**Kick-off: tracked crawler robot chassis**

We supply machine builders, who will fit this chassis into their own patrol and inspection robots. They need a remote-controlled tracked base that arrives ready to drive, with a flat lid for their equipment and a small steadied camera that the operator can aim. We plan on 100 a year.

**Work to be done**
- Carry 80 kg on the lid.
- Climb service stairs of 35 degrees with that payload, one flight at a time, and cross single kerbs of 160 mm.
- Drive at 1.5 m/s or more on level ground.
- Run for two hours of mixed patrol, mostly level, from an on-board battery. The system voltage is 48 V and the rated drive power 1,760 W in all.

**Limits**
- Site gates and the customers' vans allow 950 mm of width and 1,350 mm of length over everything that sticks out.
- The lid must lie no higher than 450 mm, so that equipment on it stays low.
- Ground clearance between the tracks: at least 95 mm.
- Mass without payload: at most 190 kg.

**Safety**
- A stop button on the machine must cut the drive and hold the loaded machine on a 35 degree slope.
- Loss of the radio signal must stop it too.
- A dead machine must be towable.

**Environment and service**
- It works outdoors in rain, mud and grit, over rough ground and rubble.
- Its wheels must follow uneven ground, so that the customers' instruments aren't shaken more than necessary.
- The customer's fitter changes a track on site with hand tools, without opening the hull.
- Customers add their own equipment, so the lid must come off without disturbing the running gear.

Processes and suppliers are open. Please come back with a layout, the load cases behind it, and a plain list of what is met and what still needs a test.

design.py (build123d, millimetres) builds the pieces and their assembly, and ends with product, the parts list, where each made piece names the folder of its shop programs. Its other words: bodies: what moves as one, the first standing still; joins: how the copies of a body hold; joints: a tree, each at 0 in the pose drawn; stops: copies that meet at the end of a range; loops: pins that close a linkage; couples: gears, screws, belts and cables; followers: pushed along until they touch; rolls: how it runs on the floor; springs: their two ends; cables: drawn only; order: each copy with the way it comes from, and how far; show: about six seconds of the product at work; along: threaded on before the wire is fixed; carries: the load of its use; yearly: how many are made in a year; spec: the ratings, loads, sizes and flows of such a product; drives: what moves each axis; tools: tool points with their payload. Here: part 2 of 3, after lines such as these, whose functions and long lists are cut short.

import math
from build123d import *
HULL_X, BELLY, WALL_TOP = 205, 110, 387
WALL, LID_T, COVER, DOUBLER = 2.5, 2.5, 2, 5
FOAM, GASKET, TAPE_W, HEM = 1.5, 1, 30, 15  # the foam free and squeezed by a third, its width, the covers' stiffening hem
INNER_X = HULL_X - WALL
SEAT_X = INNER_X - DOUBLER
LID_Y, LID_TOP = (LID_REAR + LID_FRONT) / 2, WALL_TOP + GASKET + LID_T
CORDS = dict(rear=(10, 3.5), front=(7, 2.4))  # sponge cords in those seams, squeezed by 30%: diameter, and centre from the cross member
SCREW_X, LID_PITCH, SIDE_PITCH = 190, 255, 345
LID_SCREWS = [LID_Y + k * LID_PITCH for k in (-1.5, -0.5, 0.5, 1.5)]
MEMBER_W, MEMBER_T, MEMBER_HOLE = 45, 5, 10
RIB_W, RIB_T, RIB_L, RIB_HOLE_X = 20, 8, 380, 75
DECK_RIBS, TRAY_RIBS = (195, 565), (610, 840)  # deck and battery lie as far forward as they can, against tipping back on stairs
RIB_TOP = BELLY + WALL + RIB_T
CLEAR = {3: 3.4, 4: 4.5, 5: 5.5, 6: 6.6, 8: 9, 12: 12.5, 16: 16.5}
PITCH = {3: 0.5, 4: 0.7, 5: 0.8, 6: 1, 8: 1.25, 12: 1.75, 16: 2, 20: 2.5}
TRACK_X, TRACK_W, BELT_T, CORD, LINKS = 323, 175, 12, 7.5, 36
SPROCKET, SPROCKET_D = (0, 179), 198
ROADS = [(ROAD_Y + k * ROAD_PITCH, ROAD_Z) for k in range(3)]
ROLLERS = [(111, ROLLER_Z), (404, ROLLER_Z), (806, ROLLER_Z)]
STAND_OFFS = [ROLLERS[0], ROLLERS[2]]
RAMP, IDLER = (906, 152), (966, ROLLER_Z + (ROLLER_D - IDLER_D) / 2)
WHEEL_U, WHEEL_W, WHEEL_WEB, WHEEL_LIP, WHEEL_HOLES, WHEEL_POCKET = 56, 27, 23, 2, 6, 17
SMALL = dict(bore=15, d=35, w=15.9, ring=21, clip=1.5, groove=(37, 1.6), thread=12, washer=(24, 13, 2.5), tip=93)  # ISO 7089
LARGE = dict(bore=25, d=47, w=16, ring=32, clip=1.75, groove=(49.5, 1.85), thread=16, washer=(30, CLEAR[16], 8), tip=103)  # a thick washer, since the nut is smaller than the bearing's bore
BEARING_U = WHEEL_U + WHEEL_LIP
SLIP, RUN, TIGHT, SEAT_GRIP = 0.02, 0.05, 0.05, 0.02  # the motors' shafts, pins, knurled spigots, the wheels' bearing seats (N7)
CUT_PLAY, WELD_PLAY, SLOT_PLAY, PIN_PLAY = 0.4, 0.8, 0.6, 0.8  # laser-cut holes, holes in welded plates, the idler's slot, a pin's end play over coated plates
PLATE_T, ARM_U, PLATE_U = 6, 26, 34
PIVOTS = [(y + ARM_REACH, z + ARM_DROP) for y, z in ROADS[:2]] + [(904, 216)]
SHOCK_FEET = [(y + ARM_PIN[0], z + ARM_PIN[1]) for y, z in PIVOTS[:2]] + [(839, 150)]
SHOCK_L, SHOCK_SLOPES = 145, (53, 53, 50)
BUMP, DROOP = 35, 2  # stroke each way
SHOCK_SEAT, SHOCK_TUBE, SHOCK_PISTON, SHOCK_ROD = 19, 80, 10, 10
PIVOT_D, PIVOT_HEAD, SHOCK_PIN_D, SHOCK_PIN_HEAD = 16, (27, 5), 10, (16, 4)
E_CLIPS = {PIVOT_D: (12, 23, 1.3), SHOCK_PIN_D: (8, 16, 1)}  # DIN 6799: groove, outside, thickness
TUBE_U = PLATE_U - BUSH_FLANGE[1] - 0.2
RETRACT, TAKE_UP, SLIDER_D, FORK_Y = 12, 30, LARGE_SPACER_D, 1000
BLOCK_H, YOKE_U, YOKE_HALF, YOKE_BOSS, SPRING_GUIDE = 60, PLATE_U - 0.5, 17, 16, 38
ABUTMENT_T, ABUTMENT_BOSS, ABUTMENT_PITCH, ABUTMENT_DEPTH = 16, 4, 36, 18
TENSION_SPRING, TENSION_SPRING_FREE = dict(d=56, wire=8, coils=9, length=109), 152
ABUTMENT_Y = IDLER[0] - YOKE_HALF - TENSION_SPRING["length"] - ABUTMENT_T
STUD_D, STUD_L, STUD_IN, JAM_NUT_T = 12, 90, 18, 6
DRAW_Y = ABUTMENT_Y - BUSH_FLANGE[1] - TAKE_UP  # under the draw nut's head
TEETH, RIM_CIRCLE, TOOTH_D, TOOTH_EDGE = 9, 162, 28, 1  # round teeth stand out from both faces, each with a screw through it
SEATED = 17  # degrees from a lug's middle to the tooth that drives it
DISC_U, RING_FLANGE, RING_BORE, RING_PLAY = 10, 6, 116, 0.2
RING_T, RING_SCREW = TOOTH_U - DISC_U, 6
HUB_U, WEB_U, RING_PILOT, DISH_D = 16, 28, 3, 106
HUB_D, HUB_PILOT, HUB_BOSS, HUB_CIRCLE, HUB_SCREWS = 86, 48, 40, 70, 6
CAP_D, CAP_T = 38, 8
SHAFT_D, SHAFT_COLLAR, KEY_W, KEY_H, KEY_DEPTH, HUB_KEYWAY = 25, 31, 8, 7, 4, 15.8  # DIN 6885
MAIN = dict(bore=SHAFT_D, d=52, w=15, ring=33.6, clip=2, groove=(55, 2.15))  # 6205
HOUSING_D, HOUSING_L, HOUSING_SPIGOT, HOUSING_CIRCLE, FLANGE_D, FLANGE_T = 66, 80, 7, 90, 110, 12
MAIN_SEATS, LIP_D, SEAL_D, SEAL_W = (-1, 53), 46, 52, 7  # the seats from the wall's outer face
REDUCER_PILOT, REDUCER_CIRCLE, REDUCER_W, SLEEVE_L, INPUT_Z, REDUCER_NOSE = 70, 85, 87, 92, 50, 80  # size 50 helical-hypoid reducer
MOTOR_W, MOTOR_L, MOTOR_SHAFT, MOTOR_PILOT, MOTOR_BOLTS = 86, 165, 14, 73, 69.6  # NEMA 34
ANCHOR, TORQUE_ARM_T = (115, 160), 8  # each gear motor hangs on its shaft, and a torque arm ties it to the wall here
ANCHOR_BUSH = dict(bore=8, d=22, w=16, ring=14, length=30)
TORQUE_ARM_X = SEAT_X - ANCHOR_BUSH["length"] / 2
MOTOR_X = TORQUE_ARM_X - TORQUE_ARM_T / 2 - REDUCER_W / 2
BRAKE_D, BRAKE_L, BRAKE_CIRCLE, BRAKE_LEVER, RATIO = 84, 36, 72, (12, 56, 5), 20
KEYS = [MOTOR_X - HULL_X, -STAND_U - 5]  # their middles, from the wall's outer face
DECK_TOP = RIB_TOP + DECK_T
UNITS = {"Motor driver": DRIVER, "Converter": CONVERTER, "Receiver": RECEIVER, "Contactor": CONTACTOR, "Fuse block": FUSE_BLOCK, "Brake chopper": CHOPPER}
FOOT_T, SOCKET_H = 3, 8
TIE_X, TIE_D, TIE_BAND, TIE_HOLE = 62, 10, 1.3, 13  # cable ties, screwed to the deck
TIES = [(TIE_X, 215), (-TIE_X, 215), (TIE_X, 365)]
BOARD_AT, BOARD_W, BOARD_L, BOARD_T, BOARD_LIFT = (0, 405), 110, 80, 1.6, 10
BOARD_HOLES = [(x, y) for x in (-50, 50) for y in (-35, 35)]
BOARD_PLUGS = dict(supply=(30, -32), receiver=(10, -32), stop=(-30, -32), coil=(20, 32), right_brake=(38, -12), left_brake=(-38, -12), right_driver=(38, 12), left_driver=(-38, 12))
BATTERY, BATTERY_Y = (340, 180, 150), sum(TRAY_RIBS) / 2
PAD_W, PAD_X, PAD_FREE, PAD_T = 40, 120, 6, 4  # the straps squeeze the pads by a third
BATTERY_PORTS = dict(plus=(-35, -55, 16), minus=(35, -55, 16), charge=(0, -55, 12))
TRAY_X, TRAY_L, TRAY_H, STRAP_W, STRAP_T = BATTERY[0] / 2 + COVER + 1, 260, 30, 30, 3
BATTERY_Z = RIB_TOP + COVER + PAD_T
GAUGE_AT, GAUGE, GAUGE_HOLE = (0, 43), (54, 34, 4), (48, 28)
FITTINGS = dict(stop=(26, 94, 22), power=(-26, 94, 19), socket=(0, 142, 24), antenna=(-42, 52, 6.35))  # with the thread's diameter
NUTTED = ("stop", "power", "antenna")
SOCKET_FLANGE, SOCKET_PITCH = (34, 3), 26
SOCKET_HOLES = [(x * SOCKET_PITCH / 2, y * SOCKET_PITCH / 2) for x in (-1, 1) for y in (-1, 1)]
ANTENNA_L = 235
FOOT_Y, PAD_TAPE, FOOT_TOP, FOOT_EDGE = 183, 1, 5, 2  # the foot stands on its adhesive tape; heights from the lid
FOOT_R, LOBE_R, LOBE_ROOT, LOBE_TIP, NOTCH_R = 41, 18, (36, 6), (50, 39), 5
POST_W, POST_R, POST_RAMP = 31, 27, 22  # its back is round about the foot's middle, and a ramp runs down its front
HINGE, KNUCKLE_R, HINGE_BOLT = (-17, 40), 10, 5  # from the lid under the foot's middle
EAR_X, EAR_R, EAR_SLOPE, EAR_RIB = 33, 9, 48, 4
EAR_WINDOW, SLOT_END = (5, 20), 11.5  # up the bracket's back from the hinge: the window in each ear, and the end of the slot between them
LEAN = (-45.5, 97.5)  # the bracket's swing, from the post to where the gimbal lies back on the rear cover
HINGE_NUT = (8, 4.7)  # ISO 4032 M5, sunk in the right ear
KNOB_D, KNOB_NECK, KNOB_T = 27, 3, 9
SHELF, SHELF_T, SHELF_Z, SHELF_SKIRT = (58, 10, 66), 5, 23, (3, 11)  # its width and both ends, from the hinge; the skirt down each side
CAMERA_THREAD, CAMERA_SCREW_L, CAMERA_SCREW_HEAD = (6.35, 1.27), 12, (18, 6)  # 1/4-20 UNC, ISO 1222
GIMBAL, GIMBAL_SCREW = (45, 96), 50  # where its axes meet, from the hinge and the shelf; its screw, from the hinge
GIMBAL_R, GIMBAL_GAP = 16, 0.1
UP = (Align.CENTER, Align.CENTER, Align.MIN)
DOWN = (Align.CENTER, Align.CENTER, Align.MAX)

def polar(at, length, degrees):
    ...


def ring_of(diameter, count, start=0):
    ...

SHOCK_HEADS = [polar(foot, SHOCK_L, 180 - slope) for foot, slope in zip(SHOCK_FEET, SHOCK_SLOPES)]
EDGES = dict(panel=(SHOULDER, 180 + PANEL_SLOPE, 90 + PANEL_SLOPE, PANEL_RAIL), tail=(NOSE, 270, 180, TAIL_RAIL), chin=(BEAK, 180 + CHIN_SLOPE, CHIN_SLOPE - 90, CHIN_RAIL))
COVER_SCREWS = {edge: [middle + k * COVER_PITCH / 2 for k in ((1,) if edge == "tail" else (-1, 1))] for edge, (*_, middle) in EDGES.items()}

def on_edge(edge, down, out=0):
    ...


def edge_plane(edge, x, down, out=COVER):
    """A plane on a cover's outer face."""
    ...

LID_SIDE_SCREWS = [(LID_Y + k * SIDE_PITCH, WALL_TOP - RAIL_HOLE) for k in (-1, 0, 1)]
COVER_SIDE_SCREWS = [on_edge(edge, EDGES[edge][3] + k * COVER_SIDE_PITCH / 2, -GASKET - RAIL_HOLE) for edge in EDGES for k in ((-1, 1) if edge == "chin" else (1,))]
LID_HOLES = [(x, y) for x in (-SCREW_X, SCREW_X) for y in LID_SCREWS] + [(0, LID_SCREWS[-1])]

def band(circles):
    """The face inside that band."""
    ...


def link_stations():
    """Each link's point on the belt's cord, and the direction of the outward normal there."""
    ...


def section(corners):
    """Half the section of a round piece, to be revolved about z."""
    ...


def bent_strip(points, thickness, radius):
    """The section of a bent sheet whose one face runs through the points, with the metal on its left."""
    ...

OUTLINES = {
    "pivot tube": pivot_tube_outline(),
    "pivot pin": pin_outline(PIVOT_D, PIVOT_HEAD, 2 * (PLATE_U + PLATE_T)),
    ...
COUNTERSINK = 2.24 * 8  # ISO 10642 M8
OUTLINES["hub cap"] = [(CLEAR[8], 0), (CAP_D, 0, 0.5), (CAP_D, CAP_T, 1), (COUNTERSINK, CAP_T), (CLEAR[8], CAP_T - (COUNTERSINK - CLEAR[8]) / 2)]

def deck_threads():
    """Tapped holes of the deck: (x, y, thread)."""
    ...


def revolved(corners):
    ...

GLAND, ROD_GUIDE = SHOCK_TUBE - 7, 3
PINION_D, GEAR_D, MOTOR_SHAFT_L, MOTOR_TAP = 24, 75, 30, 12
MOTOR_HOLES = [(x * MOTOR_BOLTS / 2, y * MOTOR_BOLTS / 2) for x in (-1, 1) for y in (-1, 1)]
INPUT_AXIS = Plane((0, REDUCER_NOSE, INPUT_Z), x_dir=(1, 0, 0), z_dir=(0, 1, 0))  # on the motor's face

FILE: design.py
def make_reducer_case():  # its origin is the middle of the output, which lies along x
    with BuildPart() as case:
        with BuildSketch(Plane.YZ):
            with Locations((0, 12)):
                RectangleRounded(120, 144, 10)
        extrude(amount=REDUCER_W / 2 - 6, both=True)
        with Locations(Plane.YZ):
            Cylinder(50, REDUCER_W)
            Cylinder(REDUCER_PILOT / 2, SLEEVE_L)
        with Locations(INPUT_AXIS):
            Cylinder(32, REDUCER_NOSE, align=DOWN)
        with BuildSketch(INPUT_AXIS):
            RectangleRounded(MOTOR_W, MOTOR_W, 8)
        extrude(amount=-MOTOR_TAP)
        with Locations(Plane.YZ):
            Hole(40.1 / 2)
            Cylinder(GEAR_D / 2 + 1, 24.2, mode=Mode.SUBTRACT)
        with Locations(*[Plane((x * REDUCER_W / 2, y, z), z_dir=(x, 0, 0)) for x in (-1, 1) for y, z in ring_of(REDUCER_CIRCLE, 4, 45)]):
            Cylinder(8 / 2, 16, align=DOWN, mode=Mode.SUBTRACT)
        with Locations(INPUT_AXIS):
            Cylinder(MOTOR_PILOT / 2, 4, align=DOWN, mode=Mode.SUBTRACT)
            Cylinder((PINION_D + 0.1) / 2, REDUCER_NOSE + 45, align=DOWN, mode=Mode.SUBTRACT)
            with Locations((0, 0, -44)):
                Cylinder((PINION_D + 10.1) / 2, 12.1, mode=Mode.SUBTRACT)
            with Locations(*MOTOR_HOLES):
                Cylinder(6 / 2, MOTOR_TAP, align=DOWN, mode=Mode.SUBTRACT)
    return case.part


def make_reducer_wheel():
    with BuildPart() as output:
        Cylinder(40 / 2, SLEEVE_L)
        Cylinder(GEAR_D / 2, 24)
        Hole(SHAFT_D / 2)
        Box(HUB_KEYWAY, KEY_W, SLEEVE_L, align=(Align.MIN, Align.CENTER, Align.CENTER), mode=Mode.SUBTRACT)
    return output.part


def make_reducer_pinion():
    with BuildPart() as pinion:
        revolve(section([(0, -REDUCER_NOSE - 44.9), (PINION_D, -REDUCER_NOSE - 44.9), (PINION_D, -50), (PINION_D + 10, -50), (PINION_D + 10, -38), (PINION_D, -38), (PINION_D, -5), (MOTOR_SHAFT, -5), (MOTOR_SHAFT, -MOTOR_SHAFT_L - 2), (0, -MOTOR_SHAFT_L - 2)]), Axis.Z)
        Box(MOTOR_SHAFT / 2 + 2.3, 5, MOTOR_SHAFT_L + 2, align=(Align.MIN, Align.CENTER, Align.MAX), mode=Mode.SUBTRACT)
    return pinion.part


MOTOR_FLANGE, MOTOR_PORTS, BRAKE_PORT = 10, dict(phases=(0, 115, 24), hall=(0, 145, 12)), 18


def make_motor_stator():
    with BuildPart() as motor:
        with BuildSketch():
            RectangleRounded(MOTOR_W, MOTOR_W, 8)
        extrude(amount=MOTOR_FLANGE)
        with BuildSketch() as shell:
            Rectangle(MOTOR_W, MOTOR_W)
            chamfer(shell.vertices(), 25)
        extrude(amount=MOTOR_L)
        Cylinder((MOTOR_PILOT - RUN) / 2, 3, align=DOWN)
        for x, z, width in MOTOR_PORTS.values():
            with Locations((x, -MOTOR_W / 2, z)):
                Box(width, 2 * SOCKET_H, width)
        Hole((MOTOR_SHAFT + 0.1) / 2)
        with Locations((0, 0, 24.9)):
            Cylinder(51 / 2, 110.2, align=UP, mode=Mode.SUBTRACT)
        with Locations(*MOTOR_HOLES):
            Hole(CLEAR[6] / 2)
        with Locations((0, 0, MOTOR_L)), PolarLocations(BRAKE_CIRCLE / 2, 3, 90):
            Cylinder(4 / 2, 12, align=DOWN, mode=Mode.SUBTRACT)
    return motor.part


def make_motor_rotor():
    shaft = MOTOR_SHAFT - SLIP
    with BuildPart() as rotor:
        revolve(section([(0, -MOTOR_SHAFT_L), (shaft, -MOTOR_SHAFT_L, 0.5), (shaft, 25), (50, 25), (50, 135), (shaft, 135), (shaft, MOTOR_L + 18, 0.5), (0, MOTOR_L + 18)]), Axis.Z)
        with Locations((0, 0, -17), (0, 0, MOTOR_L + 9)):
            Box(MOTOR_SHAFT / 2 + 2, 5, 14, align=(Align.MIN, Align.CENTER, Align.CENTER))
    return rotor.part


def make_brake_magnet():
    with BuildPart() as brake:
        revolve(section([(26, 0), (BRAKE_D, 0), (BRAKE_D, BRAKE_L, 2), (26, BRAKE_L), (26, 12.1), (61, 12.1), (61, 4.9), (26, 4.9)]), Axis.Z)
        with Locations((0, -BRAKE_D / 2, BRAKE_PORT)):
            Box(10, 2 * SOCKET_H, 10)
        with Locations((0, 0, BRAKE_L)):
            Box(*BRAKE_LEVER, align=(Align.CENTER, Align.MAX, Align.MIN))
        with PolarLocations(BRAKE_CIRCLE / 2, 3, 90):
            Hole(CLEAR[4] / 2)
    return brake.part


def make_brake_disc():
    with BuildPart() as disc:
        revolve(section([(MOTOR_SHAFT, 2), (25, 2), (25, 5), (60, 5), (60, 12), (25, 12), (25, 17), (MOTOR_SHAFT, 17)]), Axis.Z)
        Box(MOTOR_SHAFT / 2 + 2.3, 5, BRAKE_L, align=(Align.MIN, Align.CENTER, Align.MIN), mode=Mode.SUBTRACT)
    return disc.part


def make_deck_unit(unit):
    with BuildPart() as case:
        with BuildSketch():
            RectangleRounded(*unit["foot"], 3)
        extrude(amount=FOOT_T)
        with BuildSketch():
            RectangleRounded(*unit["case"][:2], 3)
        extrude(amount=unit["case"][2])
        for x, y, width in unit["ports"].values():
            with Locations((x, y, unit["case"][2])):
                Box(width, min(width, 12), SOCKET_H, align=UP)
        with Locations(*unit["holes"]):
            Hole(CLEAR[4] / 2)
    return case.part


def make_battery():
    with BuildPart() as battery:
        Box(*BATTERY, align=UP)
        fillet(battery.edges().filter_by(lambda e: e.center().Z > 1), 5)
        for x, y, width in BATTERY_PORTS.values():
            with Locations((x, y, BATTERY[2])):
                Cylinder(width / 2, SOCKET_H, align=UP)
    return battery.part


def make_cable_tie():
    with BuildPart() as tie:
        with BuildSketch():
            with Locations((TIE_HOLE / 2 + 2.5, 0)):
                SlotOverall(TIE_HOLE + 5, 10)
        extrude(amount=FOOT_T)
        with Locations(Plane.XZ * Pos(0, TIE_D / 2 + TIE_BAND)):
            Cylinder(TIE_D / 2 + TIE_BAND, 4.8)
            Hole(TIE_D / 2)
        with Locations((TIE_HOLE, 0)):
            Hole(CLEAR[4] / 2)
    return tie.part


def make_board_pillar():
    with BuildPart() as pillar:
        with BuildSketch():
            RegularPolygon(5.5 / 2, 6, major_radius=False)
        extrude(amount=BOARD_LIFT)
        Cylinder(3 / 2, 5, align=DOWN)
        with Locations((0, 0, BOARD_LIFT)):
            Cylinder(3 / 2, 7, align=DOWN, mode=Mode.SUBTRACT)
    return pillar.part


GAUGE_DEPTH, FITTING_DEPTH, PANEL_NUT = 20, dict(stop=45, power=30, socket=22, antenna=12), 3


def make_battery_gauge():
    with BuildPart() as gauge:
        Box(*GAUGE, align=UP)
        Box(*GAUGE_HOLE, GAUGE_DEPTH, align=DOWN)
        with BuildSketch(Plane.XZ):  # the barbs that hold it in the panel
            Polygon((-GAUGE_HOLE[0] / 2, -9), (GAUGE_HOLE[0] / 2, -9), (GAUGE_HOLE[0] / 2 + 0.6, -COVER), (-GAUGE_HOLE[0] / 2 - 0.6, -COVER), align=None)
        extrude(amount=5, both=True)
        with Locations((0, 0, GAUGE[2])):
            Box(GAUGE[0] - 10, GAUGE[1] - 9, 2, align=DOWN, mode=Mode.SUBTRACT)
    return gauge.part


def make_gauge_screen():
    with BuildPart() as screen:
        Box(GAUGE[0] - 10, GAUGE[1] - 9, 1, align=UP)
    return screen.part


def fitting(name, head):
    """A part that stands through the panel, whose outer face is z = 0."""
    thread, depth = FITTINGS[name][2], FITTING_DEPTH[name]
    return revolved([(0, -depth), (0.8 * thread, -depth), (0.8 * thread, -10), (thread, -10), (thread, 0), *head])


def make_stop_switch():
    return fitting("stop", [(27, 0), (27, 5, 1), (20, 5), (20, 12), (0, 12)])


def make_stop_mushroom():
    with BuildPart() as mushroom:
        Cylinder(31 / 2, 10, align=UP)
        fillet(mushroom.edges().sort_by(Axis.Z)[-1], 4)
    return mushroom.part


def make_power_button():
    return fitting("power", [(23, 0), (23, 2.5, 1), (16, 2.5), (16, 1.5), (15, 1.5), (15, 2.5), (0, 2.5)])


def make_charge_socket():
    with BuildPart() as socket:
        add(fitting("socket", [(24, 16), (19, 16), (19, 5), (0, 5)]))
        with BuildSketch():
            RectangleRounded(SOCKET_FLANGE[0], SOCKET_FLANGE[0], 4)
        extrude(amount=SOCKET_FLANGE[1])
        with Locations(*SOCKET_HOLES):
            Hole(CLEAR[3] / 2)
    return socket.part


def make_socket_cap():
    with BuildPart() as cap:
        revolve(section([(24, 5), (31, 5), (31, 20, 1.5), (6, 20), (6, 22, 0.5), (0, 22), (0, 16), (24, 16)]), Axis.Z)
        with PolarLocations(16.2, 12):
            Cylinder(1.5, 44, mode=Mode.SUBTRACT)
    return cap.part


def make_antenna():
    return fitting("antenna", [(10, 0), (10, 22), (8, 23), (8, 26), (12, 27), (12, 50), (14, 54), (14, 120), (7, ANTENNA_L - 20), (7, ANTENNA_L, 1.5), (0, ANTENNA_L)])


def make_panel_nut(name):
    thread = FITTINGS[name][2]
    with BuildPart() as nut:
        with BuildSketch():
            RegularPolygon((round(thread) + (3 if thread > 10 else 2)) / 2, 6, major_radius=False)
        extrude(amount=PANEL_NUT)
        Hole(thread / 2)
    return nut.part


PAN_Z, ROLL_Y, TILT_X = -51, -44, 33  # where each of the gimbal's motors parts, from where their axes meet
CAMERA, CAMERA_X, THUMB_X = (62, 26, 42), -8, -6


def motor_pin(gap=0):
    """The shaft and rotor of a gimbal motor below z = 0, or with a gap the room for them."""
    return revolved([(0, -14 - gap), (20 + gap, -14 - gap), (20 + gap, -4 + gap), (8 + gap, -4 + gap), (8 + gap, 1), (0, 1)])


PAN_MOTOR, ROLL_MOTOR, TILT_MOTOR = Plane.XY.offset(PAN_Z), Plane((0, ROLL_Y, 0), z_dir=(0, 1, 0)), Plane((TILT_X, 0, 0), z_dir=(-1, 0, 0))


def make_gimbal_base():
    low = -GIMBAL[1]
    with BuildPart() as base:
        with Locations((0, -20, low)):
            Box(48, 50, 44, align=UP)
        fillet(base.edges().filter_by(lambda e: e.center().Z > low + 1), 5)
        with Locations((0, 0, low)):
            Cylinder(GIMBAL_R + 3, PAN_Z - low, align=UP)
            with Locations((0, 19, 18)):
                Box(22, 10, 22)
        with Locations(*[Plane((x * 24, -22, low + 22), z_dir=(x, 0, 0)) for x in (-1, 1)]):
            Cylinder(5, 4)
        with Locations((0, GIMBAL_SCREW - GIMBAL[0], low)):
            Cylinder(CAMERA_THREAD[0] / 2, 10, align=UP, mode=Mode.SUBTRACT)
        with Locations(PAN_MOTOR):
            add(motor_pin(GIMBAL_GAP), mode=Mode.SUBTRACT)
    return base.part


def make_gimbal_pan_arm():
    with BuildPart() as link:
        extrude(Plane.YZ * bent_strip([(ROLL_Y - 20, -8), (ROLL_Y - 20, PAN_Z + 1), (0, PAN_Z + 1)], 6, 18), amount=10, both=True)
        with Locations(PAN_MOTOR.offset(GIMBAL_GAP)):
            Cylinder(GIMBAL_R + 1, 8, align=UP)
        with Locations(ROLL_MOTOR):
            add(revolved([(0, -32), (2 * GIMBAL_R, -32, 2), (2 * GIMBAL_R, 0), (0, 0)]))
            add(motor_pin(GIMBAL_GAP), mode=Mode.SUBTRACT)
        with Locations(PAN_MOTOR):
            add(motor_pin())
    return link.part


def make_gimbal_roll_arm():
    with BuildPart() as link:
        extrude(bent_strip([(0, ROLL_Y + 1), (TILT_X + 20, ROLL_Y + 1), (TILT_X + 20, -8)], 6, 16), amount=9, both=True)
        with Locations(ROLL_MOTOR.offset(GIMBAL_GAP)):
            Cylinder(GIMBAL_R, 8, align=UP)
        with Locations(Plane((24, ROLL_Y + 1, 0), z_dir=(0, -1, 0))):  # balance screw
            Cylinder(5.5, 8)
        with Locations(TILT_MOTOR):
            add(revolved([(0, -25), (2 * GIMBAL_R, -25, 2), (2 * GIMBAL_R, 0), (0, 0)]))
            add(motor_pin(GIMBAL_GAP), mode=Mode.SUBTRACT)
        with Locations(ROLL_MOTOR):
            add(motor_pin())
    return link.part


def make_gimbal_cradle():
    with BuildPart() as cradle:
        with Locations((CAMERA_X, 0, 0)):
            Box(CAMERA[0] + 6, 14, CAMERA[2] + 6)
            with Locations((THUMB_X, 0, 0)):
                Cylinder(4 / 2, CAMERA[2], align=UP, mode=Mode.SUBTRACT)
            Box(*CAMERA, mode=Mode.SUBTRACT)
        with Locations(TILT_MOTOR.offset(GIMBAL_GAP)):
            Cylinder(GIMBAL_R - 2, TILT_X - CAMERA_X - CAMERA[0] / 2 - 1, align=UP)
        with Locations(TILT_MOTOR):
            add(motor_pin())
    return cradle.part


def make_camera():
    with BuildPart() as camera:
        Box(*CAMERA)
        fillet(camera.edges().filter_by(Axis.Y), 4)
        with Locations(Plane((-14, CAMERA[1] / 2, 5), z_dir=(0, 1, 0))):
            Cylinder(12, 8, align=UP)
        with Locations((-2, -CAMERA[1] / 2, 0)):
            Box(40, 2, 30, mode=Mode.SUBTRACT)
    return camera.part


def make_thumb_screw():
    return revolved([(0, -4), (4, -4), (4, 0), (8, 0), (8, 8, 1), (0, 8)])


def foot_outline():
    """Four lobes round a disc."""
    with BuildSketch() as outline:
        Circle(FOOT_R)
        for x, y in ((1, 1), (1, -1), (-1, 1), (-1, -1)):
            root, tip = (Vector(x * at[0], y * at[1]) for at in (LOBE_ROOT, LOBE_TIP))
            SlotCenterPoint((root + tip) / 2, tip, 2 * LOBE_R)
        fillet(outline.vertices().filter_by(lambda v: abs(v.Y) < 0.1 or abs(math.hypot(v.X, v.Y) - FOOT_R) < 0.1), NOTCH_R)
    return outline.sketch


def make_foot_tape():
    with BuildPart() as tape:
        extrude(foot_outline(), amount=PAD_TAPE)
    return tape.part


def make_gimbal_foot():
    """A smooth pad and its post, in one moulding."""
    knuckle = [polar(HINGE, KNUCKLE_R / math.cos(math.radians(EAR_SLOPE / 2)), 90 + EAR_SLOPE / 2), polar(HINGE, KNUCKLE_R / math.cos(math.radians(45 - EAR_SLOPE / 2)), 135 + EAR_SLOPE / 2)]
    front, top = HINGE[0] + KNUCKLE_R, HINGE[1] + KNUCKLE_R
    with BuildPart() as post:
        with BuildSketch(Plane.YZ) as side:
            Polygon((-POST_R - 1, FOOT_TOP), (POST_RAMP, FOOT_TOP), (front, FOOT_TOP + POST_RAMP), (front, top), knuckle[0], polar(knuckle[1], -1.5, EAR_SLOPE), align=None)
            fillet([side.vertices().sort_by_distance((*corner, 0))[0] for corner in ((front, top), (front, FOOT_TOP + POST_RAMP))], KNUCKLE_R)
        extrude(amount=POST_W / 2, both=True)
        Cylinder(POST_R, top, align=UP, mode=Mode.INTERSECT)
    with BuildPart() as foot:
        extrude(Plane.XY.offset(PAD_TAPE) * foot_outline(), amount=FOOT_TOP - PAD_TAPE)
        fillet(foot.edges().group_by(Axis.Z)[-1], FOOT_EDGE)
        add(post.part)
        fillet(foot.faces().filter_by(Plane.XY).sort_by(Axis.Z)[1].inner_wires()[0].edges(), FOOT_EDGE)
        with Locations(Plane.YZ * Pos(*HINGE)):
            Hole((HINGE_BOLT + 0.2) / 2)
    return foot.part


def make_gimbal_bracket():
    """An open frame like a buckle: two windowed ears and a bar across them, under the shelf for the gimbal. Its origin is on the hinge."""
    width, near, far = SHELF
    back = Plane((0, 0, 0), x_dir=(1, 0, 0), z_dir=(0, *polar((0, 0), 1, 90 + EAR_SLOPE)))  # y runs up the frame's back
    head = (SHELF_Z - SHELF_T - (EAR_R - SHELF_T) / math.cos(math.radians(EAR_SLOPE))) / math.tan(math.radians(EAR_SLOPE))
    with BuildPart() as bracket:
        extrude(Plane.YZ * band([((0, 0), EAR_R), ((head + EAR_R, SHELF_Z - SHELF_T), SHELF_T), ((head, SHELF_Z - SHELF_T), SHELF_T)]), amount=EAR_X, both=True)
        fillet(bracket.edges().group_by(Axis.X)[0] + bracket.edges().group_by(Axis.X)[-1], 1)
        with BuildSketch(back):
            with Locations((0, SLOT_END)):
                Rectangle(POST_W, 2 * SLOT_END, align=(Align.CENTER, Align.MAX))
            with Locations((0, sum(EAR_WINDOW) / 2)), GridLocations(EAR_X + POST_W / 2, 0, 2, 1):
                RectangleRounded(EAR_X - POST_W / 2 - 2 * EAR_RIB, EAR_WINDOW[1] - EAR_WINDOW[0], 1)
        extrude(amount=2 * EAR_R, both=True, mode=Mode.SUBTRACT)
        with BuildSketch(Plane.XY.offset(SHELF_Z)):
            with Locations((0, (near + far + EAR_RIB) / 2)):
                RectangleRounded(width, far - near - EAR_RIB, 4)
        extrude(amount=-SHELF_T)
        with BuildSketch(Plane.XY.offset(SHELF_Z - SHELF_T)):
            with Locations((0, far - 4)), GridLocations(width - SHELF_SKIRT[0], 0, 2, 1):
                Rectangle(SHELF_SKIRT[0], far - 4 - head - EAR_R, align=(Align.CENTER, Align.MAX))
        extrude(amount=SHELF_T - SHELF_SKIRT[1])
        with Locations(Plane.YZ):
            Hole((HINGE_BOLT + 0.2) / 2)
        with BuildSketch(Plane.YZ.offset(EAR_X)):
            RegularPolygon((HINGE_NUT[0] + 0.1) / 2, 6, major_radius=False, rotation=EAR_SLOPE + 30)
        extrude(amount=-HINGE_NUT[1], mode=Mode.SUBTRACT)
        with Locations((0, GIMBAL_SCREW)):
            Hole(CLEAR[6] / 2)
    return bracket.part


def make_clamp_knob():
    with BuildPart() as knob:
        with BuildSketch(Plane.XY.offset(KNOB_NECK)) as star:
            Circle(KNOB_D / 2)
            with PolarLocations(KNOB_D / 2 + 1.5, 5):
                Circle(5.5, mode=Mode.SUBTRACT)
            fillet(star.vertices(), 2.5)
        extrude(amount=KNOB_T)
        fillet(knob.edges().group_by(Axis.Z)[-1], 1.5)
        Cylinder(7, KNOB_NECK, align=UP)
        Cylinder(HINGE_BOLT / 2, 2 * EAR_X, align=DOWN)
    return knob.part


def make_hinge_nut():
    with BuildPart() as nut:
        with BuildSketch():
            RegularPolygon(HINGE_NUT[0] / 2, 6, major_radius=False)
        extrude(amount=HINGE_NUT[1])
        Hole(HINGE_BOLT / 2)
    return nut.part


def make_camera_screw():
    d, (head, high) = CAMERA_THREAD[0], CAMERA_SCREW_HEAD
    return revolved([(0, -CAMERA_SCREW_L), (d, -CAMERA_SCREW_L, 0.6), (d, 0), (head, 0), (head, high, 1), (0, high)])


# ---------------------------------------------------------------- fasteners

def socket_screw(corners, key, top):
    with BuildPart() as screw:
        revolve(section(corners), Axis.Z)
        with BuildSketch(Plane.XY.offset(top)):
            RegularPolygon(key / 2, 6, major_radius=False)
        extrude(amount=-0.55 * key, mode=Mode.SUBTRACT)
    return screw.part


def make_button_screw(d, length):
    head, high, key = {3: (5.7, 1.65, 2), 5: (9.5, 2.75, 3), 6: (10.5, 3.3, 4), 8: (14, 4.4, 5)}[d]
    dome = [(head, 0), (head, 0.15 * high), (0.85 * head, 0.5 * high), (0.65 * head, 0.82 * high), (0.45 * head, high), (0, high)]
    return socket_screw([(0, -length), (d, -length, 0.5), (d, 0), *dome], key, high)


def make_cap_screw(d, length):
    head, key = {3: (5.5, 2.5), 4: (7, 3), 6: (10, 5), 8: (13, 6)}[d]
    return socket_screw([(0, -length), (d, -length, 0.4), (d, 0), (head, 0), (head, d, 0.1 * d), (0, d)], key, d)


def make_countersunk_screw(length):
    return socket_screw([(0, -length), (8, -length, 0.6), (8, -(COUNTERSINK - 8) / 2), (COUNTERSINK, 0), (0, 0)], 5, 0)


def make_stud():
    return revolved([(0, 0), (STUD_D, 0, 1), (STUD_D, STUD_L, 1), (0, STUD_L)])


def make_jam_nut():  # ISO 4035 M12
    with BuildPart() as nut:
        with BuildSketch():
            RegularPolygon(18 / 2, 6, major_radius=False)
        extrude(amount=JAM_NUT_T)
        revolve(section([(STUD_D, 0), (18, 0), (21, 1.2), (21, JAM_NUT_T - 1.2), (18, JAM_NUT_T), (STUD_D, JAM_NUT_T)]), Axis.Z, mode=Mode.INTERSECT)
    return nut.part


def make_lock_nut(d):
    flats, hexagon, high = {3: (5.5, 2.4, 4), 8: (13, 6.8, 9.2), 12: (18, 10.8, 14.4), 16: (24, 14.8, 19.6)}[d]
    with BuildPart() as nut:
        with BuildSketch():
            RegularPolygon(flats / 2, 6, major_radius=False)
        extrude(amount=high)
        revolve(section([(d, 0), (flats, 0), (1.16 * flats, 0.1 * d), (1.16 * flats, hexagon - 0.1 * d), (flats, hexagon), (0.94 * flats, hexagon), (0.94 * flats, high, 0.1 * d), (d, high)]), Axis.Z, mode=Mode.INTERSECT)
    return nut.part


def make_washer(outside, bore, thickness):
    return revolved([(bore, 0), (outside, 0), (outside, thickness), (bore, thickness)])


# ---------------------------------------------------------------- where each copy goes, and how it gets there

PLACES, BODIES, JOINS, JOINTS, STOPS, LOOPS, COUPLES, FOLLOWERS, SPRINGS, DRIVES, ROAD_WHEELS = {}, {"hull": []}, [], [], [], [], [], [], [], [], []
SIDES, FACES, TRACKS = {1: "right", -1: "left"}, {1: "outer", -1: "inner"}, {1: "Track-1", -1: "Track-2"}
ABOVE, BELOW, AHEAD, BEHIND = (0, 0, 1), (0, 0, -1), (0, 1, 0), (0, -1, 0)
ROLLING = (-1, 0, 0)  # a wheel that turns about this rolls forward


def fit(piece, place, body="hull"):
    """Places a copy of the piece and gives its name."""
    PLACES.setdefault(piece, []).append(Location(place))
    name = f"{piece}-{len(PLACES[piece])}"
    BODIES.setdefault(body, []).append(name)
    return name


def put(way, travel, *copies):
    return {"put": list(copies), "from": list(way), "travel": travel}


def first(*copies):
    return {"put": list(copies)}


def grouped(name, steps, way, travel):
    return [{"group": name, "steps": steps}, put(way, travel, "@" + name)]


def shifted(place, x=0, y=0, z=0):
    return Location(place) * Location((x, y, z))


def across(x, at, way, turn=0):
    """A plane at x on the axis through (y, z), looking along way."""
    return Plane((x, *at), x_dir=(0, *polar((0, 0), 1, turn)), z_dir=(way, 0, 0))


def on_axle(side, face, at, u, turn=0):
    return across(side * (TRACK_X + face * u), at, side * face, turn)


def upright(side, face, u, at=(0, 0)):
    """For a plate that is drawn in y and z, with its near face at u."""
    return across(side * (TRACK_X + face * (u + PLATE_T / 2)) - PLATE_T / 2, at, 1)


def hinge(name, on, at, axis=ROLLING, **more):
    JOINTS.append({"name": name, "type": "hinge", "on": on, "moves": name, "at": list(at), "axis": list(axis), **more})


def rail_place(side, at, normal):
    x, y = Vector(-side, 0, 0), Vector(0, *polar((0, 0), -1, normal))
    return Plane((side * INNER_X, *at), x_dir=x, z_dir=x.cross(y))


def weldment():
    tub = fit("Tub", Plane.XY)
    ribs = [fit("Floor rib", Plane((0, y, BELLY + WALL))) for y in DECK_RIBS + TRAY_RIBS]
    doublers = [fit("Drive doubler", across(side * (INNER_X - DOUBLER / 2) - DOUBLER / 2, (0, 0), 1)) for side in SIDES]
    bosses = {side: [fit("Shaft boss", across(side * HULL_X, at, side)) for at in STAND_OFFS] for side in SIDES}
    bars = [fit("Cross bar", across(0, at, 1)) for at in STAND_OFFS]
    steps = [first(tub), put(ABOVE, 300, *ribs), put(ABOVE, 280, *doublers), put((1, 0, 0), 70, *bosses[1]), {"put": bars, "path": [[-28, 0, 0], [0, 0, 110]]}, put((-1, 0, 0), 70, *bosses[-1])]
    welded = ribs + doublers + bosses[1] + bosses[-1]
    for edge, (_, _, normal, middle) in EDGES.items():
        pair = [fit("Cover rail", rail_place(side, on_edge(edge, middle, -GASKET), normal)) for side in SIDES]
        steps.append(put((0, *polar((0, 0), 1, normal)), 30, *pair))
        welded += pair
        if edge == "tail":
            JOINS.extend([copy, doubler, "weld"] for copy, doubler in zip(pair, doublers))  # a fillet round the rail's lower end
    lugs = {side: fit("Tow lug", across(side * (HULL_X + PLATE_T / 2) - PLATE_T / 2, (0, 0), 1)) for side in SIDES}
    steps += [put((side, 0, 0), 30, lug) for side, lug in lugs.items()]
    welded += list(lugs.values())
    members = [fit("Cross member", Location((0, y + way * MEMBER_HOLE, WALL_TOP), 90 - 90 * way)) for y, way in ((LID_SCREWS[0], -1), (LID_SCREWS[-1], 1))]
    JOINS.extend([copy, tub, "weld"] for copy in welded + members)  # MIG in a jig: the bosses all round, the tow lugs round their tails, the doublers to the floor along their whole length, the rest stitched
    JOINS.extend([bar, boss, "weld"] for side in SIDES for bar, boss in zip(bars, bosses[side]))
    return steps + [put(ABOVE, 20, *members)]


def sprocket_turn():
    """Driving forward, a tooth bears on the last lug before the belt leaves the sprocket. The sprocket's pitch on the cord, 74.4, is 0.8 more than
    the belt's, so each tooth behind that one has more room, and a tooth comes into mesh clear of its lug."""
    return link_stations()[-1][1] + SEATED

def gear_motor(side):
    """It slides onto the drive shaft, which carries it. Only the torque arm's rubber bush meets the wall, so the wall needn't be square to the shaft."""
    name, body, rotor_body, out, inward = SIDES[side], f"{SIDES[side]} track", f"{SIDES[side]} rotor", (side, 0, 0), (-side, 0, 0)
    middle = Plane((side * MOTOR_X, *SPROCKET))
    face = Location(middle) * Location(INPUT_AXIS)
    tail = shifted(face, z=MOTOR_L)
    case, pinion = fit("Reducer case", middle), fit("Reducer pinion", face, rotor_body)
    output = fit("Reducer wheel", across(side * MOTOR_X, SPROCKET, side, sprocket_turn()), body)
    stator, rotor = fit("Motor stator", face), fit("Motor rotor", face, rotor_body)
    bolts = [fit("Screw M6x20", shifted(face, x, y, MOTOR_FLANGE)) for x, y in MOTOR_HOLES]
    brake = [fit("Brake magnet", tail), fit("Brake disc", tail, rotor_body)]
    screws = [fit("Screw M4x45", shifted(tail, x, y, BRAKE_L)) for x, y in ring_of(BRAKE_CIRCLE, 3, 90)]
    hinge(body, "hull", (side * TRACK_X, *SPROCKET))
    hinge(rotor_body, "hull", face.position, AHEAD)
    COUPLES.append({"follows": rotor_body, "drive": body, "ratio": RATIO, "between": [pinion, output], "unit": True})
    # Rated: 2.8 N m at 3000 rpm, times 20 and 90% in the gears, is 50 N m at 150 rpm, or 1.67 m/s.
    # Peak: 6.5 N m at the driver's 50 A gives 117 N m, and 110 from rest. A slope of 35 degrees with the full payload asks 85 N m, for a flight of stairs at a time.
    DRIVES.append({"joint": body, "by": [stator, rotor], "rated": 50, "peak": 117, "speed": 900, "brake": True})
    arm, bush = fit("Torque arm", across(side * TORQUE_ARM_X - TORQUE_ARM_T / 2, SPROCKET, 1)), fit("Anchor bush", across(side * TORQUE_ARM_X, ANCHOR, side))
    arm_screws = [fit("Button screw M8x20", shifted(across(side * (TORQUE_ARM_X + TORQUE_ARM_T / 2), SPROCKET, side), x, y)) for x, y in ring_of(REDUCER_CIRCLE, 4, 45)]
    JOINS.append([bush, arm, "press"])  # it comes 0.1 oversize, and is drawn as pressed in
    steps = [first(case, output, pinion), put(AHEAD, 40, stator, rotor), put(AHEAD, 170, *bolts), put(AHEAD, 25, *brake), put(AHEAD, 50, *screws)]
    steps += [*grouped(f"{name} torque arm", [first(arm), put(out, 25, bush)], out, 25), put(out, 25, *arm_screws)]
    end = across(side * (MOTOR_X - SLEEVE_L / 2), SPROCKET, -side)
    cap, cap_screw = fit("Hub cap", end, body), fit("Countersunk screw M8x25", end.offset(CAP_T), body)
    anchor, nut = fit("Button screw M8x50", across(side * HULL_X, ANCHOR, side)), fit("Lock nut M8", across(side * (SEAT_X - ANCHOR_BUSH["length"]), ANCHOR, -side))
    fixing = [put(inward, 15, cap), put(inward, 30, cap_screw), put(out, 55, anchor), put(inward, 20, nut)]
    return [{"group": f"{name} gear motor", "steps": steps}, {"put": [f"@{name} gear motor"], "path": [[-side * 112, 0, 0], [0, -400, 0]]}, *fixing]


def drive_shaft(side):
    body, out, inward = f"{SIDES[side]} track", (side, 0, 0), (-side, 0, 0)
    wall, turning = across(side * HULL_X, SPROCKET, side), across(side * HULL_X, SPROCKET, side, sprocket_turn())
    shaft, housing = fit("Drive shaft", turning, body), fit("Bearing housing", wall)
    bearings = [(fit("Main bearing inner", wall.offset(z), body), fit("Main bearing outer", wall.offset(z))) for z in MAIN_SEATS]
    clip, seal = fit("Main circlip", wall.offset(MAIN_SEATS[0] - MAIN["clip"])), fit("Shaft seal", wall.offset(HOUSING_L - SEAL_W))
    spacer = fit("Reducer spacer", across(side * (MOTOR_X + SLEEVE_L / 2), SPROCKET, side), body)
    keys = [fit("Key", turning.offset(z), body) for z in KEYS]
    bolts = [fit("Button screw M8x20", shifted(across(side * SEAT_X, SPROCKET, -side), x, y)) for x, y in ring_of(HOUSING_CIRCLE, 4, 45)]
    JOINS.extend([*([inner, shaft, "press"] for inner, _ in bearings), [clip, housing, "snap"], [seal, housing, "press"]])  # the seal's jacket and lip are drawn as squeezed
    steps = [first(shaft), put(inward, 135, *bearings[0]), put(out, 100, *bearings[1]), put(out, 160, housing), put(inward, 120, clip), put(out, 80, seal), put(inward, 120, spacer), put(turning.x_dir, 10, *keys)]
    return grouped(f"{SIDES[side]} drive shaft", steps, out, 125) + [{"put": bolts, "path": [[-side * 45, 0, 0], [0, -150, 0]]}]


def track(side):
    """The sprocket is laid into the loose belt, and both slide on from the side while the idler is drawn back. Gives those steps, and the toothed ring on each face."""
    body, out, inward, turn = f"{SIDES[side]} track", (side, 0, 0), (-side, 0, 0), sprocket_turn()
    middle, sprocket, rings = on_axle(side, 1, SPROCKET, 0, turn), f"{SIDES[side]} sprocket", {}
    belt = fit("Track", across(side * TRACK_X, (0, 0), 1))
    disc, hub = fit("Sprocket disc", middle, body), fit("Sprocket hub", middle, body)
    hub_screws = [fit("Button screw M8x25", shifted(middle, x, y, WEB_U), body) for x, y in ring_of(HUB_CIRCLE, HUB_SCREWS)]
    steps = [first(disc), put(inward, 40, hub), put(out, 30, *hub_screws)]
    for face in FACES:
        place, way = on_axle(side, face, SPROCKET, DISC_U, turn), (side * face, 0, 0)
        rings[face] = fit("Toothed ring", place, body)
        steps += [put(way, 50, rings[face]), put(way, 55, *[fit("Button screw M6x45", shifted(place, x, y, RING_T), body) for x, y in ring_of(RIM_CIRCLE, TEETH)])]
    steps = [first(belt), {"group": sprocket, "steps": steps}, {"put": ["@" + sprocket], "path": [[0, 60, 21], [0, 240, 0], [side * 150, 0, 0]]}]
    cap, screw = fit("Hub cap", middle.offset(WEB_U), body), fit("Countersunk screw M8x25", middle.offset(WEB_U + CAP_T), body)
    return grouped(f"{SIDES[side]} belt", steps, out, 200) + [put(out, 70, cap), put(out, 90, screw)], rings


def running_wheel(side, face, at, piece, bearing, name, carrier, rings):
    """A wheel with its bearing, built aside and slid onto its axle."""
    size, way = "Small" if bearing is SMALL else "Large", (side * face, 0, 0)
    body = f"{SIDES[side]} {name} {FACES[face]}"
    disc = fit(piece, on_axle(side, face, at, WHEEL_U), body)
    seat = on_axle(side, face, at, BEARING_U)
    outer, inner = fit(f"{size} bearing outer", seat, body), fit(f"{size} bearing inner", seat, carrier)
    clip = fit(f"{size} circlip", seat.offset(bearing["w"]), body)
    JOINS.extend([[outer, disc, "press"], [clip, disc, "snap"]])
    hinge(body, carrier, seat.offset(bearing["w"] / 2).origin)
    COUPLES.append({"follows": body, "drive": f"{SIDES[side]} track", "between": [disc, rings[face]], "belt": TRACKS[side]})
    if at == ROADS[1] and face > 0:
        ROAD_WHEELS.append([body, disc])
    return [{"group": body, "steps": [first(disc), put(way, 30, outer, inner), put(way, 15, clip)]}, "@" + body]


def axle_end(side, face, at, spacer, piece, bearing, name, carrier, rings):
    """Spacer, wheel, washer and nut on one end of an axle. The road axles' inner ends have thin nuts, which stay inside the belt's edge."""
    size, way = "Small" if bearing is SMALL else "Large", (side * face, 0, 0)
    sleeve = fit(spacer, on_axle(side, face, at, BEARING_U - OUTLINES[spacer.lower()][-1][1]), carrier)
    group, wheel_name = running_wheel(side, face, at, piece, bearing, name, carrier, rings)
    washer = fit(f"{size} washer", on_axle(side, face, at, BEARING_U + bearing["w"]), carrier)
    nut = fit("Jam nut" if spacer == "Arm spacer" and face < 0 else f"Lock nut M{bearing['thread']}", on_axle(side, face, at, BEARING_U + bearing["w"] + bearing["washer"][2]), carrier)
    return [put(way, 70, sleeve), group, put(way, 55, wheel_name), put(way, 35, washer), put(way, 25, nut)]


def pinned(side, at, piece, d, u, body):
    """A headed pin from outside and its E-clip from below."""
    place = on_axle(side, -1, at, -u, 90)
    pin, clip = fit(piece, place, body), fit(f"E-clip {E_CLIPS[d][0]}", place.offset(2 * u + PIN_PLAY + 0.02), body)
    JOINS.append([clip, pin, "snap"])
    return [put((side, 0, 0), 2 * u + 15, pin), put(BELOW, 25, clip)]


def arm_turn(k, stroke):
    """How far an arm turns up while its absorber shortens by the stroke."""
    a, b = math.dist(PIVOTS[k], SHOCK_HEADS[k]), math.dist(PIVOTS[k], SHOCK_FEET[k])
    drawn, moved = (math.degrees(math.acos((a * a + b * b - length * length) / (2 * a * b))) for length in (SHOCK_L, SHOCK_L - stroke))
    return round(drawn - moved, 2)


def absorber(side, k, arm_body):
    name, rod_body = f"{SIDES[side]} absorber {k + 1}", f"{SIDES[side]} absorber rod {k + 1}"
    head = Plane((side * TRACK_X, *SHOCK_HEADS[k]), x_dir=(1, 0, 0), z_dir=(0, *polar((0, 0), 1, -SHOCK_SLOPES[k])))
    foot = Plane((side * TRACK_X, *SHOCK_FEET[k]), x_dir=(1, 0, 0), z_dir=-head.z_dir)
    tube, rod, spring = fit("Absorber body", head, name), fit("Absorber rod", foot, rod_body), fit("Absorber spring", head.offset(SHOCK_SEAT))
    buffer = fit("Absorber buffer", foot.offset(SHOCK_SEAT + ROD_GUIDE), rod_body)
    reach = [arm_turn(k, -DROOP), arm_turn(k, BUMP)]
    hinge(arm_body, "hull", (side * TRACK_X, *PIVOTS[k]), range=reach, holds_by="load")  # the ground lifts it against its spring
    hinge(name, "hull", head.origin)
    JOINTS.append({"name": rod_body, "type": "slide", "on": name, "moves": rod_body, "at": list(head.offset(SHOCK_TUBE).origin), "axis": list(foot.z_dir), "range": [-DROOP, BUMP]})
    LOOPS.append({"between": [rod_body, arm_body], "at": list(foot.origin), "axis": list(ROLLING)})
    STOPS.extend({"joint": arm_body, "at": end, "between": [rod, tube]} for end in reach)
    SPRINGS.append({"copy": spring, "from": [name, list(head.offset(SHOCK_SEAT).origin)], "to": [rod_body, list(foot.offset(SHOCK_SEAT).origin)]})
    return [put(-head.z_dir, 60, tube, rod, buffer, spring)]


def swing_arm(side, k, rings):
    """The steps before the belt goes on, and those after it."""
    body, out = f"{SIDES[side]} arm {k + 1}", (side, 0, 0)
    wheels = [(ROADS[k], "Road wheel", f"road wheel {k + 1}")] + [(RAMP, "Ramp wheel", "ramp wheel")] * (k == 2)
    plates = {face: fit("Front arm" if k == 2 else "Swing arm", upright(side, face, ARM_U, PIVOTS[k]), body) for face in FACES}
    tube = fit("Pivot tube", on_axle(side, 1, PIVOTS[k], 0), body)
    axles = [fit("Road axle", on_axle(side, 1, at, 0), body) for at, *_ in wheels]
    steps = [first(plates[-1]), put(out, 15, tube), put(out, 75, *axles), put(out, 75, plates[1])]
    for face in FACES:
        bush = fit("Bush", on_axle(side, face, PIVOTS[k], TUBE_U), body)
        JOINS.extend([[tube, plates[face], "press"], [bush, tube, "press"]])  # bushes come 0.04 to 0.06 oversize, and are drawn as pressed in
        steps.append(put((side * face, 0, 0), 20, bush))
    # The absorber's pins are free in both its eyes and the plates; each is listed with one body
    steps += absorber(side, k, body) + pinned(side, SHOCK_FEET[k], "Lower absorber pin", SHOCK_PIN_D, ARM_U + PLATE_T, f"{SIDES[side]} absorber rod {k + 1}")
    ends = {face: [step for at, piece, name in wheels for step in axle_end(side, face, at, "Arm spacer", piece, SMALL, name, body, rings)] for face in FACES}
    u = PLATE_U + PLATE_T
    pins = pinned(side, PIVOTS[k], "Pivot pin", PIVOT_D, u, "hull") + pinned(side, SHOCK_HEADS[k], "Upper absorber pin", SHOCK_PIN_D, u, "hull")
    return grouped(body, steps + ends[-1], BELOW, 260) + pins, ends[1]


def tensioner(side, body):
    def along(y, way):
        return Plane((side * TRACK_X, y, IDLER[1]), x_dir=(1, 0, 0), z_dir=(0, way, 0))

    nut_body, seat, boss = f"{SIDES[side]} draw nut", along(ABUTMENT_Y + ABUTMENT_T, 1), along(IDLER[0] - YOKE_HALF - YOKE_BOSS, -1)
    yoke, stud, jam_nut = fit("Yoke", along(IDLER[0], -1), body), fit("Stud", boss.offset(-STUD_IN), body), fit("Jam nut", boss, body)
    block, bush, spring = fit("Abutment", along(ABUTMENT_Y, 1)), fit("Bush", along(ABUTMENT_Y, -1)), fit("Tension spring", seat)
    nut = fit("Draw nut", along(DRAW_Y, 1), nut_body)
    JOINS.append([bush, block, "press"])
    # The spring presses the idler into the belt with 1800 N, which gives 1100 N of tension: as much as the drive's peak pull, so the belt stays tight
    # in reverse and under the brake. The take-up absorbs 51 of belt; all three arms at full bump free 40. The belt's outline is drawn fixed
    JOINTS.append({"name": body, "type": "slide", "on": "hull", "moves": body, "at": [side * TRACK_X, *IDLER], "axis": list(AHEAD), "range": [-RETRACT, TAKE_UP]})
    STOPS.append({"joint": body, "at": TAKE_UP, "between": [nut, bush]})
    SPRINGS.append({"copy": spring, "from": ["hull", list(seat.origin)], "to": [body, list(seat.offset(TENSION_SPRING["length"]).origin)]})
    # A hexagon key from behind, between the side plates, runs the draw nut up to the bush and then draws the idler back, where it stays for a change of belt
    JOINTS.append({"name": nut_body, "type": "screw", "on": body, "moves": nut_body, "at": [side * TRACK_X, DRAW_Y, IDLER[1]], "axis": list(AHEAD), "pitch": PITCH[STUD_D],
                   "range": [0, 360 * (TAKE_UP + RETRACT) / PITCH[STUD_D]], "after": {body: -RETRACT}})
    steps = [first(block), put(BEHIND, 20, bush), put(AHEAD, 10, spring), *grouped(f"{SIDES[side]} yoke", [first(yoke), put(BEHIND, 25, stud), put(BEHIND, 80, jam_nut)], AHEAD, 95), put(BEHIND, 100, nut)]
    return grouped(body, steps, (side, 0, 0), 20)


def abutment_screws(side, face):
    places = [on_axle(side, face, (ABUTMENT_Y + ABUTMENT_T / 2, IDLER[1] + k * ABUTMENT_PITCH / 2), PLATE_U + PLATE_T) for k in (-1, 1)]
    return put((side * face, 0, 0), 25, *[fit("Button screw M8x20", place) for place in places])


def running_gear(side):
    out, slide, rollers = (side, 0, 0), f"{SIDES[side]} tensioner", list(zip(STAND_OFFS, ("rear roller", "front roller")))
    steps, (outside, rings) = [], track(side)
    for at, name in rollers:
        group, wheel_name = running_wheel(side, -1, at, "Top roller", LARGE, name, "hull", rings)
        steps += [group, put(out, 180, wheel_name), put(out, 155, fit("Large spacer", on_axle(side, -1, at, PLATE_U + PLATE_T)))]
    plates = {face: fit("Side plate", upright(side, face, PLATE_U)) for face in FACES}
    frame = [first(plates[-1]), *tensioner(side, slide), abutment_screws(side, -1)]
    frame += [put(out, 140, fit("Idler axle", on_axle(side, 1, IDLER, 0), slide)), put(out, 65, fit("Roller axle", on_axle(side, 1, ROLLERS[1], 0)))]
    ends = {face: axle_end(side, face, IDLER, "Slider", "Idler", LARGE, "idler", slide, rings) + axle_end(side, face, ROLLERS[1], "Small spacer", "Middle roller", SMALL, "middle roller", "hull", rings) for face in FACES}
    FOLLOWERS.append({"joint": slide, "between": [f"Idler-{len(PLACES['Idler'])}", TRACKS[side]], "toward": 1})
    STOPS.append({"joint": slide, "at": -RETRACT, "between": [ends[1][0]["put"][0], plates[1]]})
    steps += grouped(f"{SIDES[side]} frame", frame + ends[-1], out, 200)
    steps += [put(out, 140, *[fit("Frame spacer", on_axle(side, 1, at, -PLATE_U)) for at in STAND_OFFS]), put(out, 70, plates[1]), abutment_screws(side, 1)]
    for k in range(3):
        before, after = swing_arm(side, k, rings)
        steps, outside = steps + before, outside + after
    for at, name in rollers:
        outside += axle_end(side, 1, at, "Large spacer", "Top roller", LARGE, name, "hull", rings)
    return steps + outside + ends[1]  # the outer wheels shut the belt's lugs in; then the draw nut is backed off


def deck():
    steps = [first(fit("Deck", Plane.XY.offset(RIB_TOP)))]
    steps.append(put(ABOVE, 20, *[fit(piece, Plane((*at, DECK_TOP))) for piece, unit in UNITS.items() for at in unit["at"]]))
    steps.append(put(ABOVE, 20, *[fit("Cable tie", Location((x, y, DECK_TOP), 180 * (x < 0))) for x, y in TIES]))
    steps.append(put(ABOVE, 70, *[fit("Screw M4x8", Plane((x, y, DECK_TOP + FOOT_T))) for x, y, thread in deck_threads() if thread == 4]))
    board = Plane((*BOARD_AT, DECK_TOP + BOARD_LIFT))
    steps.append(put(ABOVE, 20, *[fit("Board pillar", shifted(board, x, y, -BOARD_LIFT)) for x, y in BOARD_HOLES]))
    steps += [put(ABOVE, 60, fit("Control board", board)), put(ABOVE, 20, *[fit("Screw M3x6", shifted(board, x, y, BOARD_T)) for x, y in BOARD_HOLES])]
    screws = [fit("Button screw M6x12", Plane((x, y, DECK_TOP))) for x in (-RIB_HOLE_X, RIB_HOLE_X) for y in DECK_RIBS]
    return [{"group": "deck", "steps": steps}, {"put": ["@deck"], "path": [[0, 0, 2], [0, 135, 0], [0, 0, 280]]}, put(ABOVE, 280, *screws)]


def battery():
    floor = Plane((0, BATTERY_Y, RIB_TOP))
    tray, pads = fit("Battery tray", floor), [fit("Battery pad", shifted(floor, x, 0, COVER)) for x in (-PAD_X, PAD_X)]
    JOINS.extend([pad, tray, "glue"] for pad in pads)
    straps = [fit("Battery strap", shifted(floor, x, 0, COVER)) for x in (-RIB_HOLE_X, RIB_HOLE_X)]
    screws = [fit("Button screw M6x12", Plane((x, y, RIB_TOP + COVER + STRAP_T))) for x in (-RIB_HOLE_X, RIB_HOLE_X) for y in TRAY_RIBS]
    steps = [first(tray), put(ABOVE, 40, *pads), put(ABOVE, 40, fit("Battery", floor.offset(COVER + PAD_T))), put(ABOVE, 160, *straps)]
    return [{"group": "battery", "steps": steps}, {"put": ["@battery"], "path": [[0, 0, 1], [0, 380, 0]]}, put(ABOVE, 280, *screws)]


def stand_offs(side):
    return [put((side, 0, 0), 75, *[fit("Stand-off shaft", on_axle(side, 1, at, 0)) for at in STAND_OFFS])]


def rails(side):
    screws = [fit("Button screw M5x10", across(side * HULL_X, at, side)) for at in LID_SIDE_SCREWS + COVER_SIDE_SCREWS]
    return [put(ABOVE, 30, fit("Lid rail", rail_place(side, (LID_Y, WALL_TOP), 90))), put((side, 0, 0), 15, *screws)]


def cover_screws(edge):
    places = [edge_plane(edge, x, down) for down in COVER_SCREWS[edge] for x in (-SCREW_X, SCREW_X)]
    return put(places[0].z_dir, 15, *[fit("Button screw M5x10", place) for place in places])


PANEL = {name: edge_plane("panel", x, down) for name, (x, down, _) in FITTINGS.items()} | {"gauge": edge_plane("panel", *GAUGE_AT)}


def seam_cords():
    """Each is stuck to its cross member's outer edge, and the cover's upper edge presses into it."""
    steps = []
    for k, (name, way, y) in enumerate((("rear", -1, LID_SCREWS[0]), ("front", 1, LID_SCREWS[-1])), 1):
        cord = fit(f"{name.capitalize()} cord", across(0, (y + way * (MEMBER_HOLE + MEMBER_W / 2 + CORDS[name][1]), WALL_TOP - 4), 1))
        JOINS.append([cord, f"Cross member-{k}", "glue"])
        steps.append(put(ABOVE, 20, cord))
    return steps


def covers():
    out, cover = PANEL["gauge"].z_dir, fit("Rear cover", Plane.XY)
    gauge, screen = fit("Battery gauge", PANEL["gauge"]), fit("Gauge screen", PANEL["gauge"].offset(GAUGE[2] - 2))
    JOINS.extend([[gauge, cover, "snap"], [screen, gauge, "glue"]])  # the gauge comes with its screen bonded in
    front, gaskets = fit("Front cover", Plane.XY), [fit("Rear gasket", Plane.XY), fit("Front gasket", Plane.XY)]
    JOINS.extend([[gaskets[0], cover, "glue"], [gaskets[1], front, "glue"]])
    steps = [first(cover), put(AHEAD, 160, gaskets[0]), put(out, 25, gauge, screen)]
    steps.append(put(out, 50, fit("Stop switch", PANEL["stop"]), fit("Stop mushroom", PANEL["stop"].offset(12))))
    steps.append(put(out, 35, fit("Power button", PANEL["power"]), fit("Charge socket", PANEL["socket"]), fit("Antenna", PANEL["antenna"])))
    steps += [put(-out, 45, fit(f"{name.capitalize()} nut", PANEL[name].offset(-COVER - PANEL_NUT))) for name in NUTTED]
    steps.append(put(out, 25, *[fit("Button screw M3x10", shifted(PANEL["socket"], x, y, SOCKET_FLANGE[1])) for x, y in SOCKET_HOLES]))
    steps.append(put(-out, 25, *[fit("Lock nut M3", shifted(PANEL["socket"], x, y, -COVER) * Rot(180, 0, 0)) for x, y in SOCKET_HOLES]))
    steps.append(put(out, 20, fit("Socket cap", PANEL["socket"])))
    rear = grouped("rear cover", steps, BEHIND, 160) + [cover_screws("panel"), cover_screws("tail")]
    return seam_cords() + rear + grouped("front cover", [first(front), put(BEHIND, 120, gaskets[1])], AHEAD, 120) + [cover_screws("chin")]


FOOT = Plane((0, FOOT_Y, LID_TOP))
BRACKET = Plane((0, FOOT_Y + HINGE[0], LID_TOP + HINGE[1]))
GIMBAL_AT = BRACKET.origin + Vector(0, GIMBAL[0], SHELF_Z + GIMBAL[1])


def gimbal():
    middle = Plane(GIMBAL_AT)
    tape, foot, bracket = fit("Foot tape", FOOT), fit("Gimbal foot", FOOT), fit("Gimbal bracket", BRACKET, "mount")
    at = (BRACKET.origin.Y, BRACKET.origin.Z)
    knob, nut = fit("Clamp knob", across(-EAR_X, at, -1), "mount"), fit("Hinge nut", across(EAR_X - HINGE_NUT[1], at, 1, EAR_SLOPE + 30), "mount")
    JOINS.extend([[tape, foot, "glue"], [tape, "Lid-1", "glue"]])  # the mount comes with its tape, and is stuck on the cleaned lid
    links = [fit("Gimbal base", middle, "mount"), fit("Gimbal pan arm", middle, "pan"), fit("Gimbal roll arm", middle, "bank"), fit("Gimbal cradle", middle, "tilt")]
    axes = [("pan", "mount", PAN_MOTOR, [-160, 160]), ("bank", "pan", ROLL_MOTOR, [-35, 35]), ("tilt", "bank", TILT_MOTOR, [-160, 160])]
    for (name, on, motor, reach), stator, rotor in zip(axes, links, links[1:]):
        hinge(name, on, GIMBAL_AT + motor.origin, motor.z_dir, range=reach)
        DRIVES.append({"joint": name, "by": [stator, rotor], "rated": 0.1, "peak": 0.2, "speed": 120, "brake": False})
    camera = fit("Camera", shifted(middle, CAMERA_X), "tilt")
    thumb = fit("Thumb screw", shifted(middle, CAMERA_X + THUMB_X, 0, CAMERA[2] / 2 + 4), "tilt")
    screw = fit("Camera screw", Plane(BRACKET.origin + Vector(0, GIMBAL_SCREW, SHELF_Z - SHELF_T), x_dir=(1, 0, 0), z_dir=BELOW), "mount")
    # Set by hand: the knob squeezes the bracket's ears onto the post. They are drawn clamped, without the play that they have when loose
    hinge("mount", "hull", BRACKET.origin, (1, 0, 0), range=list(LEAN), holds_by=[bracket, foot])
    STOPS.extend([{"joint": "mount", "at": LEAN[0], "between": [bracket, foot]}, {"joint": "mount", "at": LEAN[1], "between": [links[1], "Rear cover-1"]}])
    return [put(ABOVE, 20, tape, foot, bracket, knob, nut), put(ABOVE, 20, *links), put(BELOW, 15, screw), put(AHEAD, 40, camera), put(ABOVE, 10, thumb)]


def lid():
    screws = [fit("Button screw M5x10", Plane((x, y, LID_TOP))) for x, y in LID_HOLES]
    return [put(ABOVE, 10, fit("Lid gasket", Plane.XY.offset(WALL_TOP))), put(ABOVE, 20, fit("Lid", Plane.XY.offset(WALL_TOP + GASKET))), put(ABOVE, 15, *screws)]


ORDER = [*weldment(), *drive_shaft(1), *drive_shaft(-1), *gear_motor(1), *gear_motor(-1), *deck(), *battery(), *stand_offs(1), *stand_offs(-1),
         *rails(1), *rails(-1), *running_gear(1), *running_gear(-1), *covers(), *lid(), *gimbal()]


# ---------------------------------------------------------------- harness

def cable(d, colour, *corners):
    """A cable along straight runs, bent at four diameters or more round each corner."""
    points = [Vector(c) for c in corners]
    ways = [(b - a).normalized() for a, b in zip(points, points[1:])]
    through = [(points[0], ways[0])]
    for corner, before, after in zip(points[1:], ways, ways[1:]):
        lead = max(4 * d, 15) * math.tan(math.radians(before.get_angle(after)) / 2)
        through += [(corner - before * lead, before), (corner + after * lead, after)]
    through.append((points[-1], ways[-1]))
    return {"d": d, "finish": f"{colour} rubber", "through": [["hull", [round(v, 2) for v in p], [round(v, 4) for v in way]] for p, way in through]}


def port(unit, name, k=0):
    (ax, ay), (x, y, _) = unit["at"][k], unit["ports"][name]
    return ax + x, ay + y, DECK_TOP + unit["case"][2] + SOCKET_H


def pole(name):
    x, y, _ = BATTERY_PORTS[name]
    return x, BATTERY_Y + y, BATTERY_Z + BATTERY[2] + SOCKET_H


def plug(name):
    x, y = BOARD_PLUGS[name]
    return BOARD_AT[0] + x, BOARD_AT[1] + y, DECK_TOP + BOARD_LIFT + BOARD_T


def motor_port(side, along, radius):
    return side * MOTOR_X, SPROCKET[0] + REDUCER_NOSE + along, SPROCKET[1] + INPUT_Z + radius + SOCKET_H


def arch(d, colour, start, end, z):
    return cable(d, colour, start, (*start[:2], z), (*end[:2], z), end)


def from_panel(d, colour, name, end, z, tie, lie, rise=250, x=0):
    """From the back of a panel part down in a loop that lets the cover be drawn back, through a tie, and up over the height z."""
    back = PANEL[name].offset(-FITTING_DEPTH.get(name, GAUGE_DEPTH))
    start = back.origin + Vector(x, 0, 0)
    lane, low = tie * TIE_X + lie[0], DECK_TOP + TIE_BAND + TIE_D / 2 + lie[1]
    return cable(d, colour, start, start - back.z_dir * 25, (lane, -30, low), (lane, rise, low), (lane, rise, z), (*end[:2], z), end)
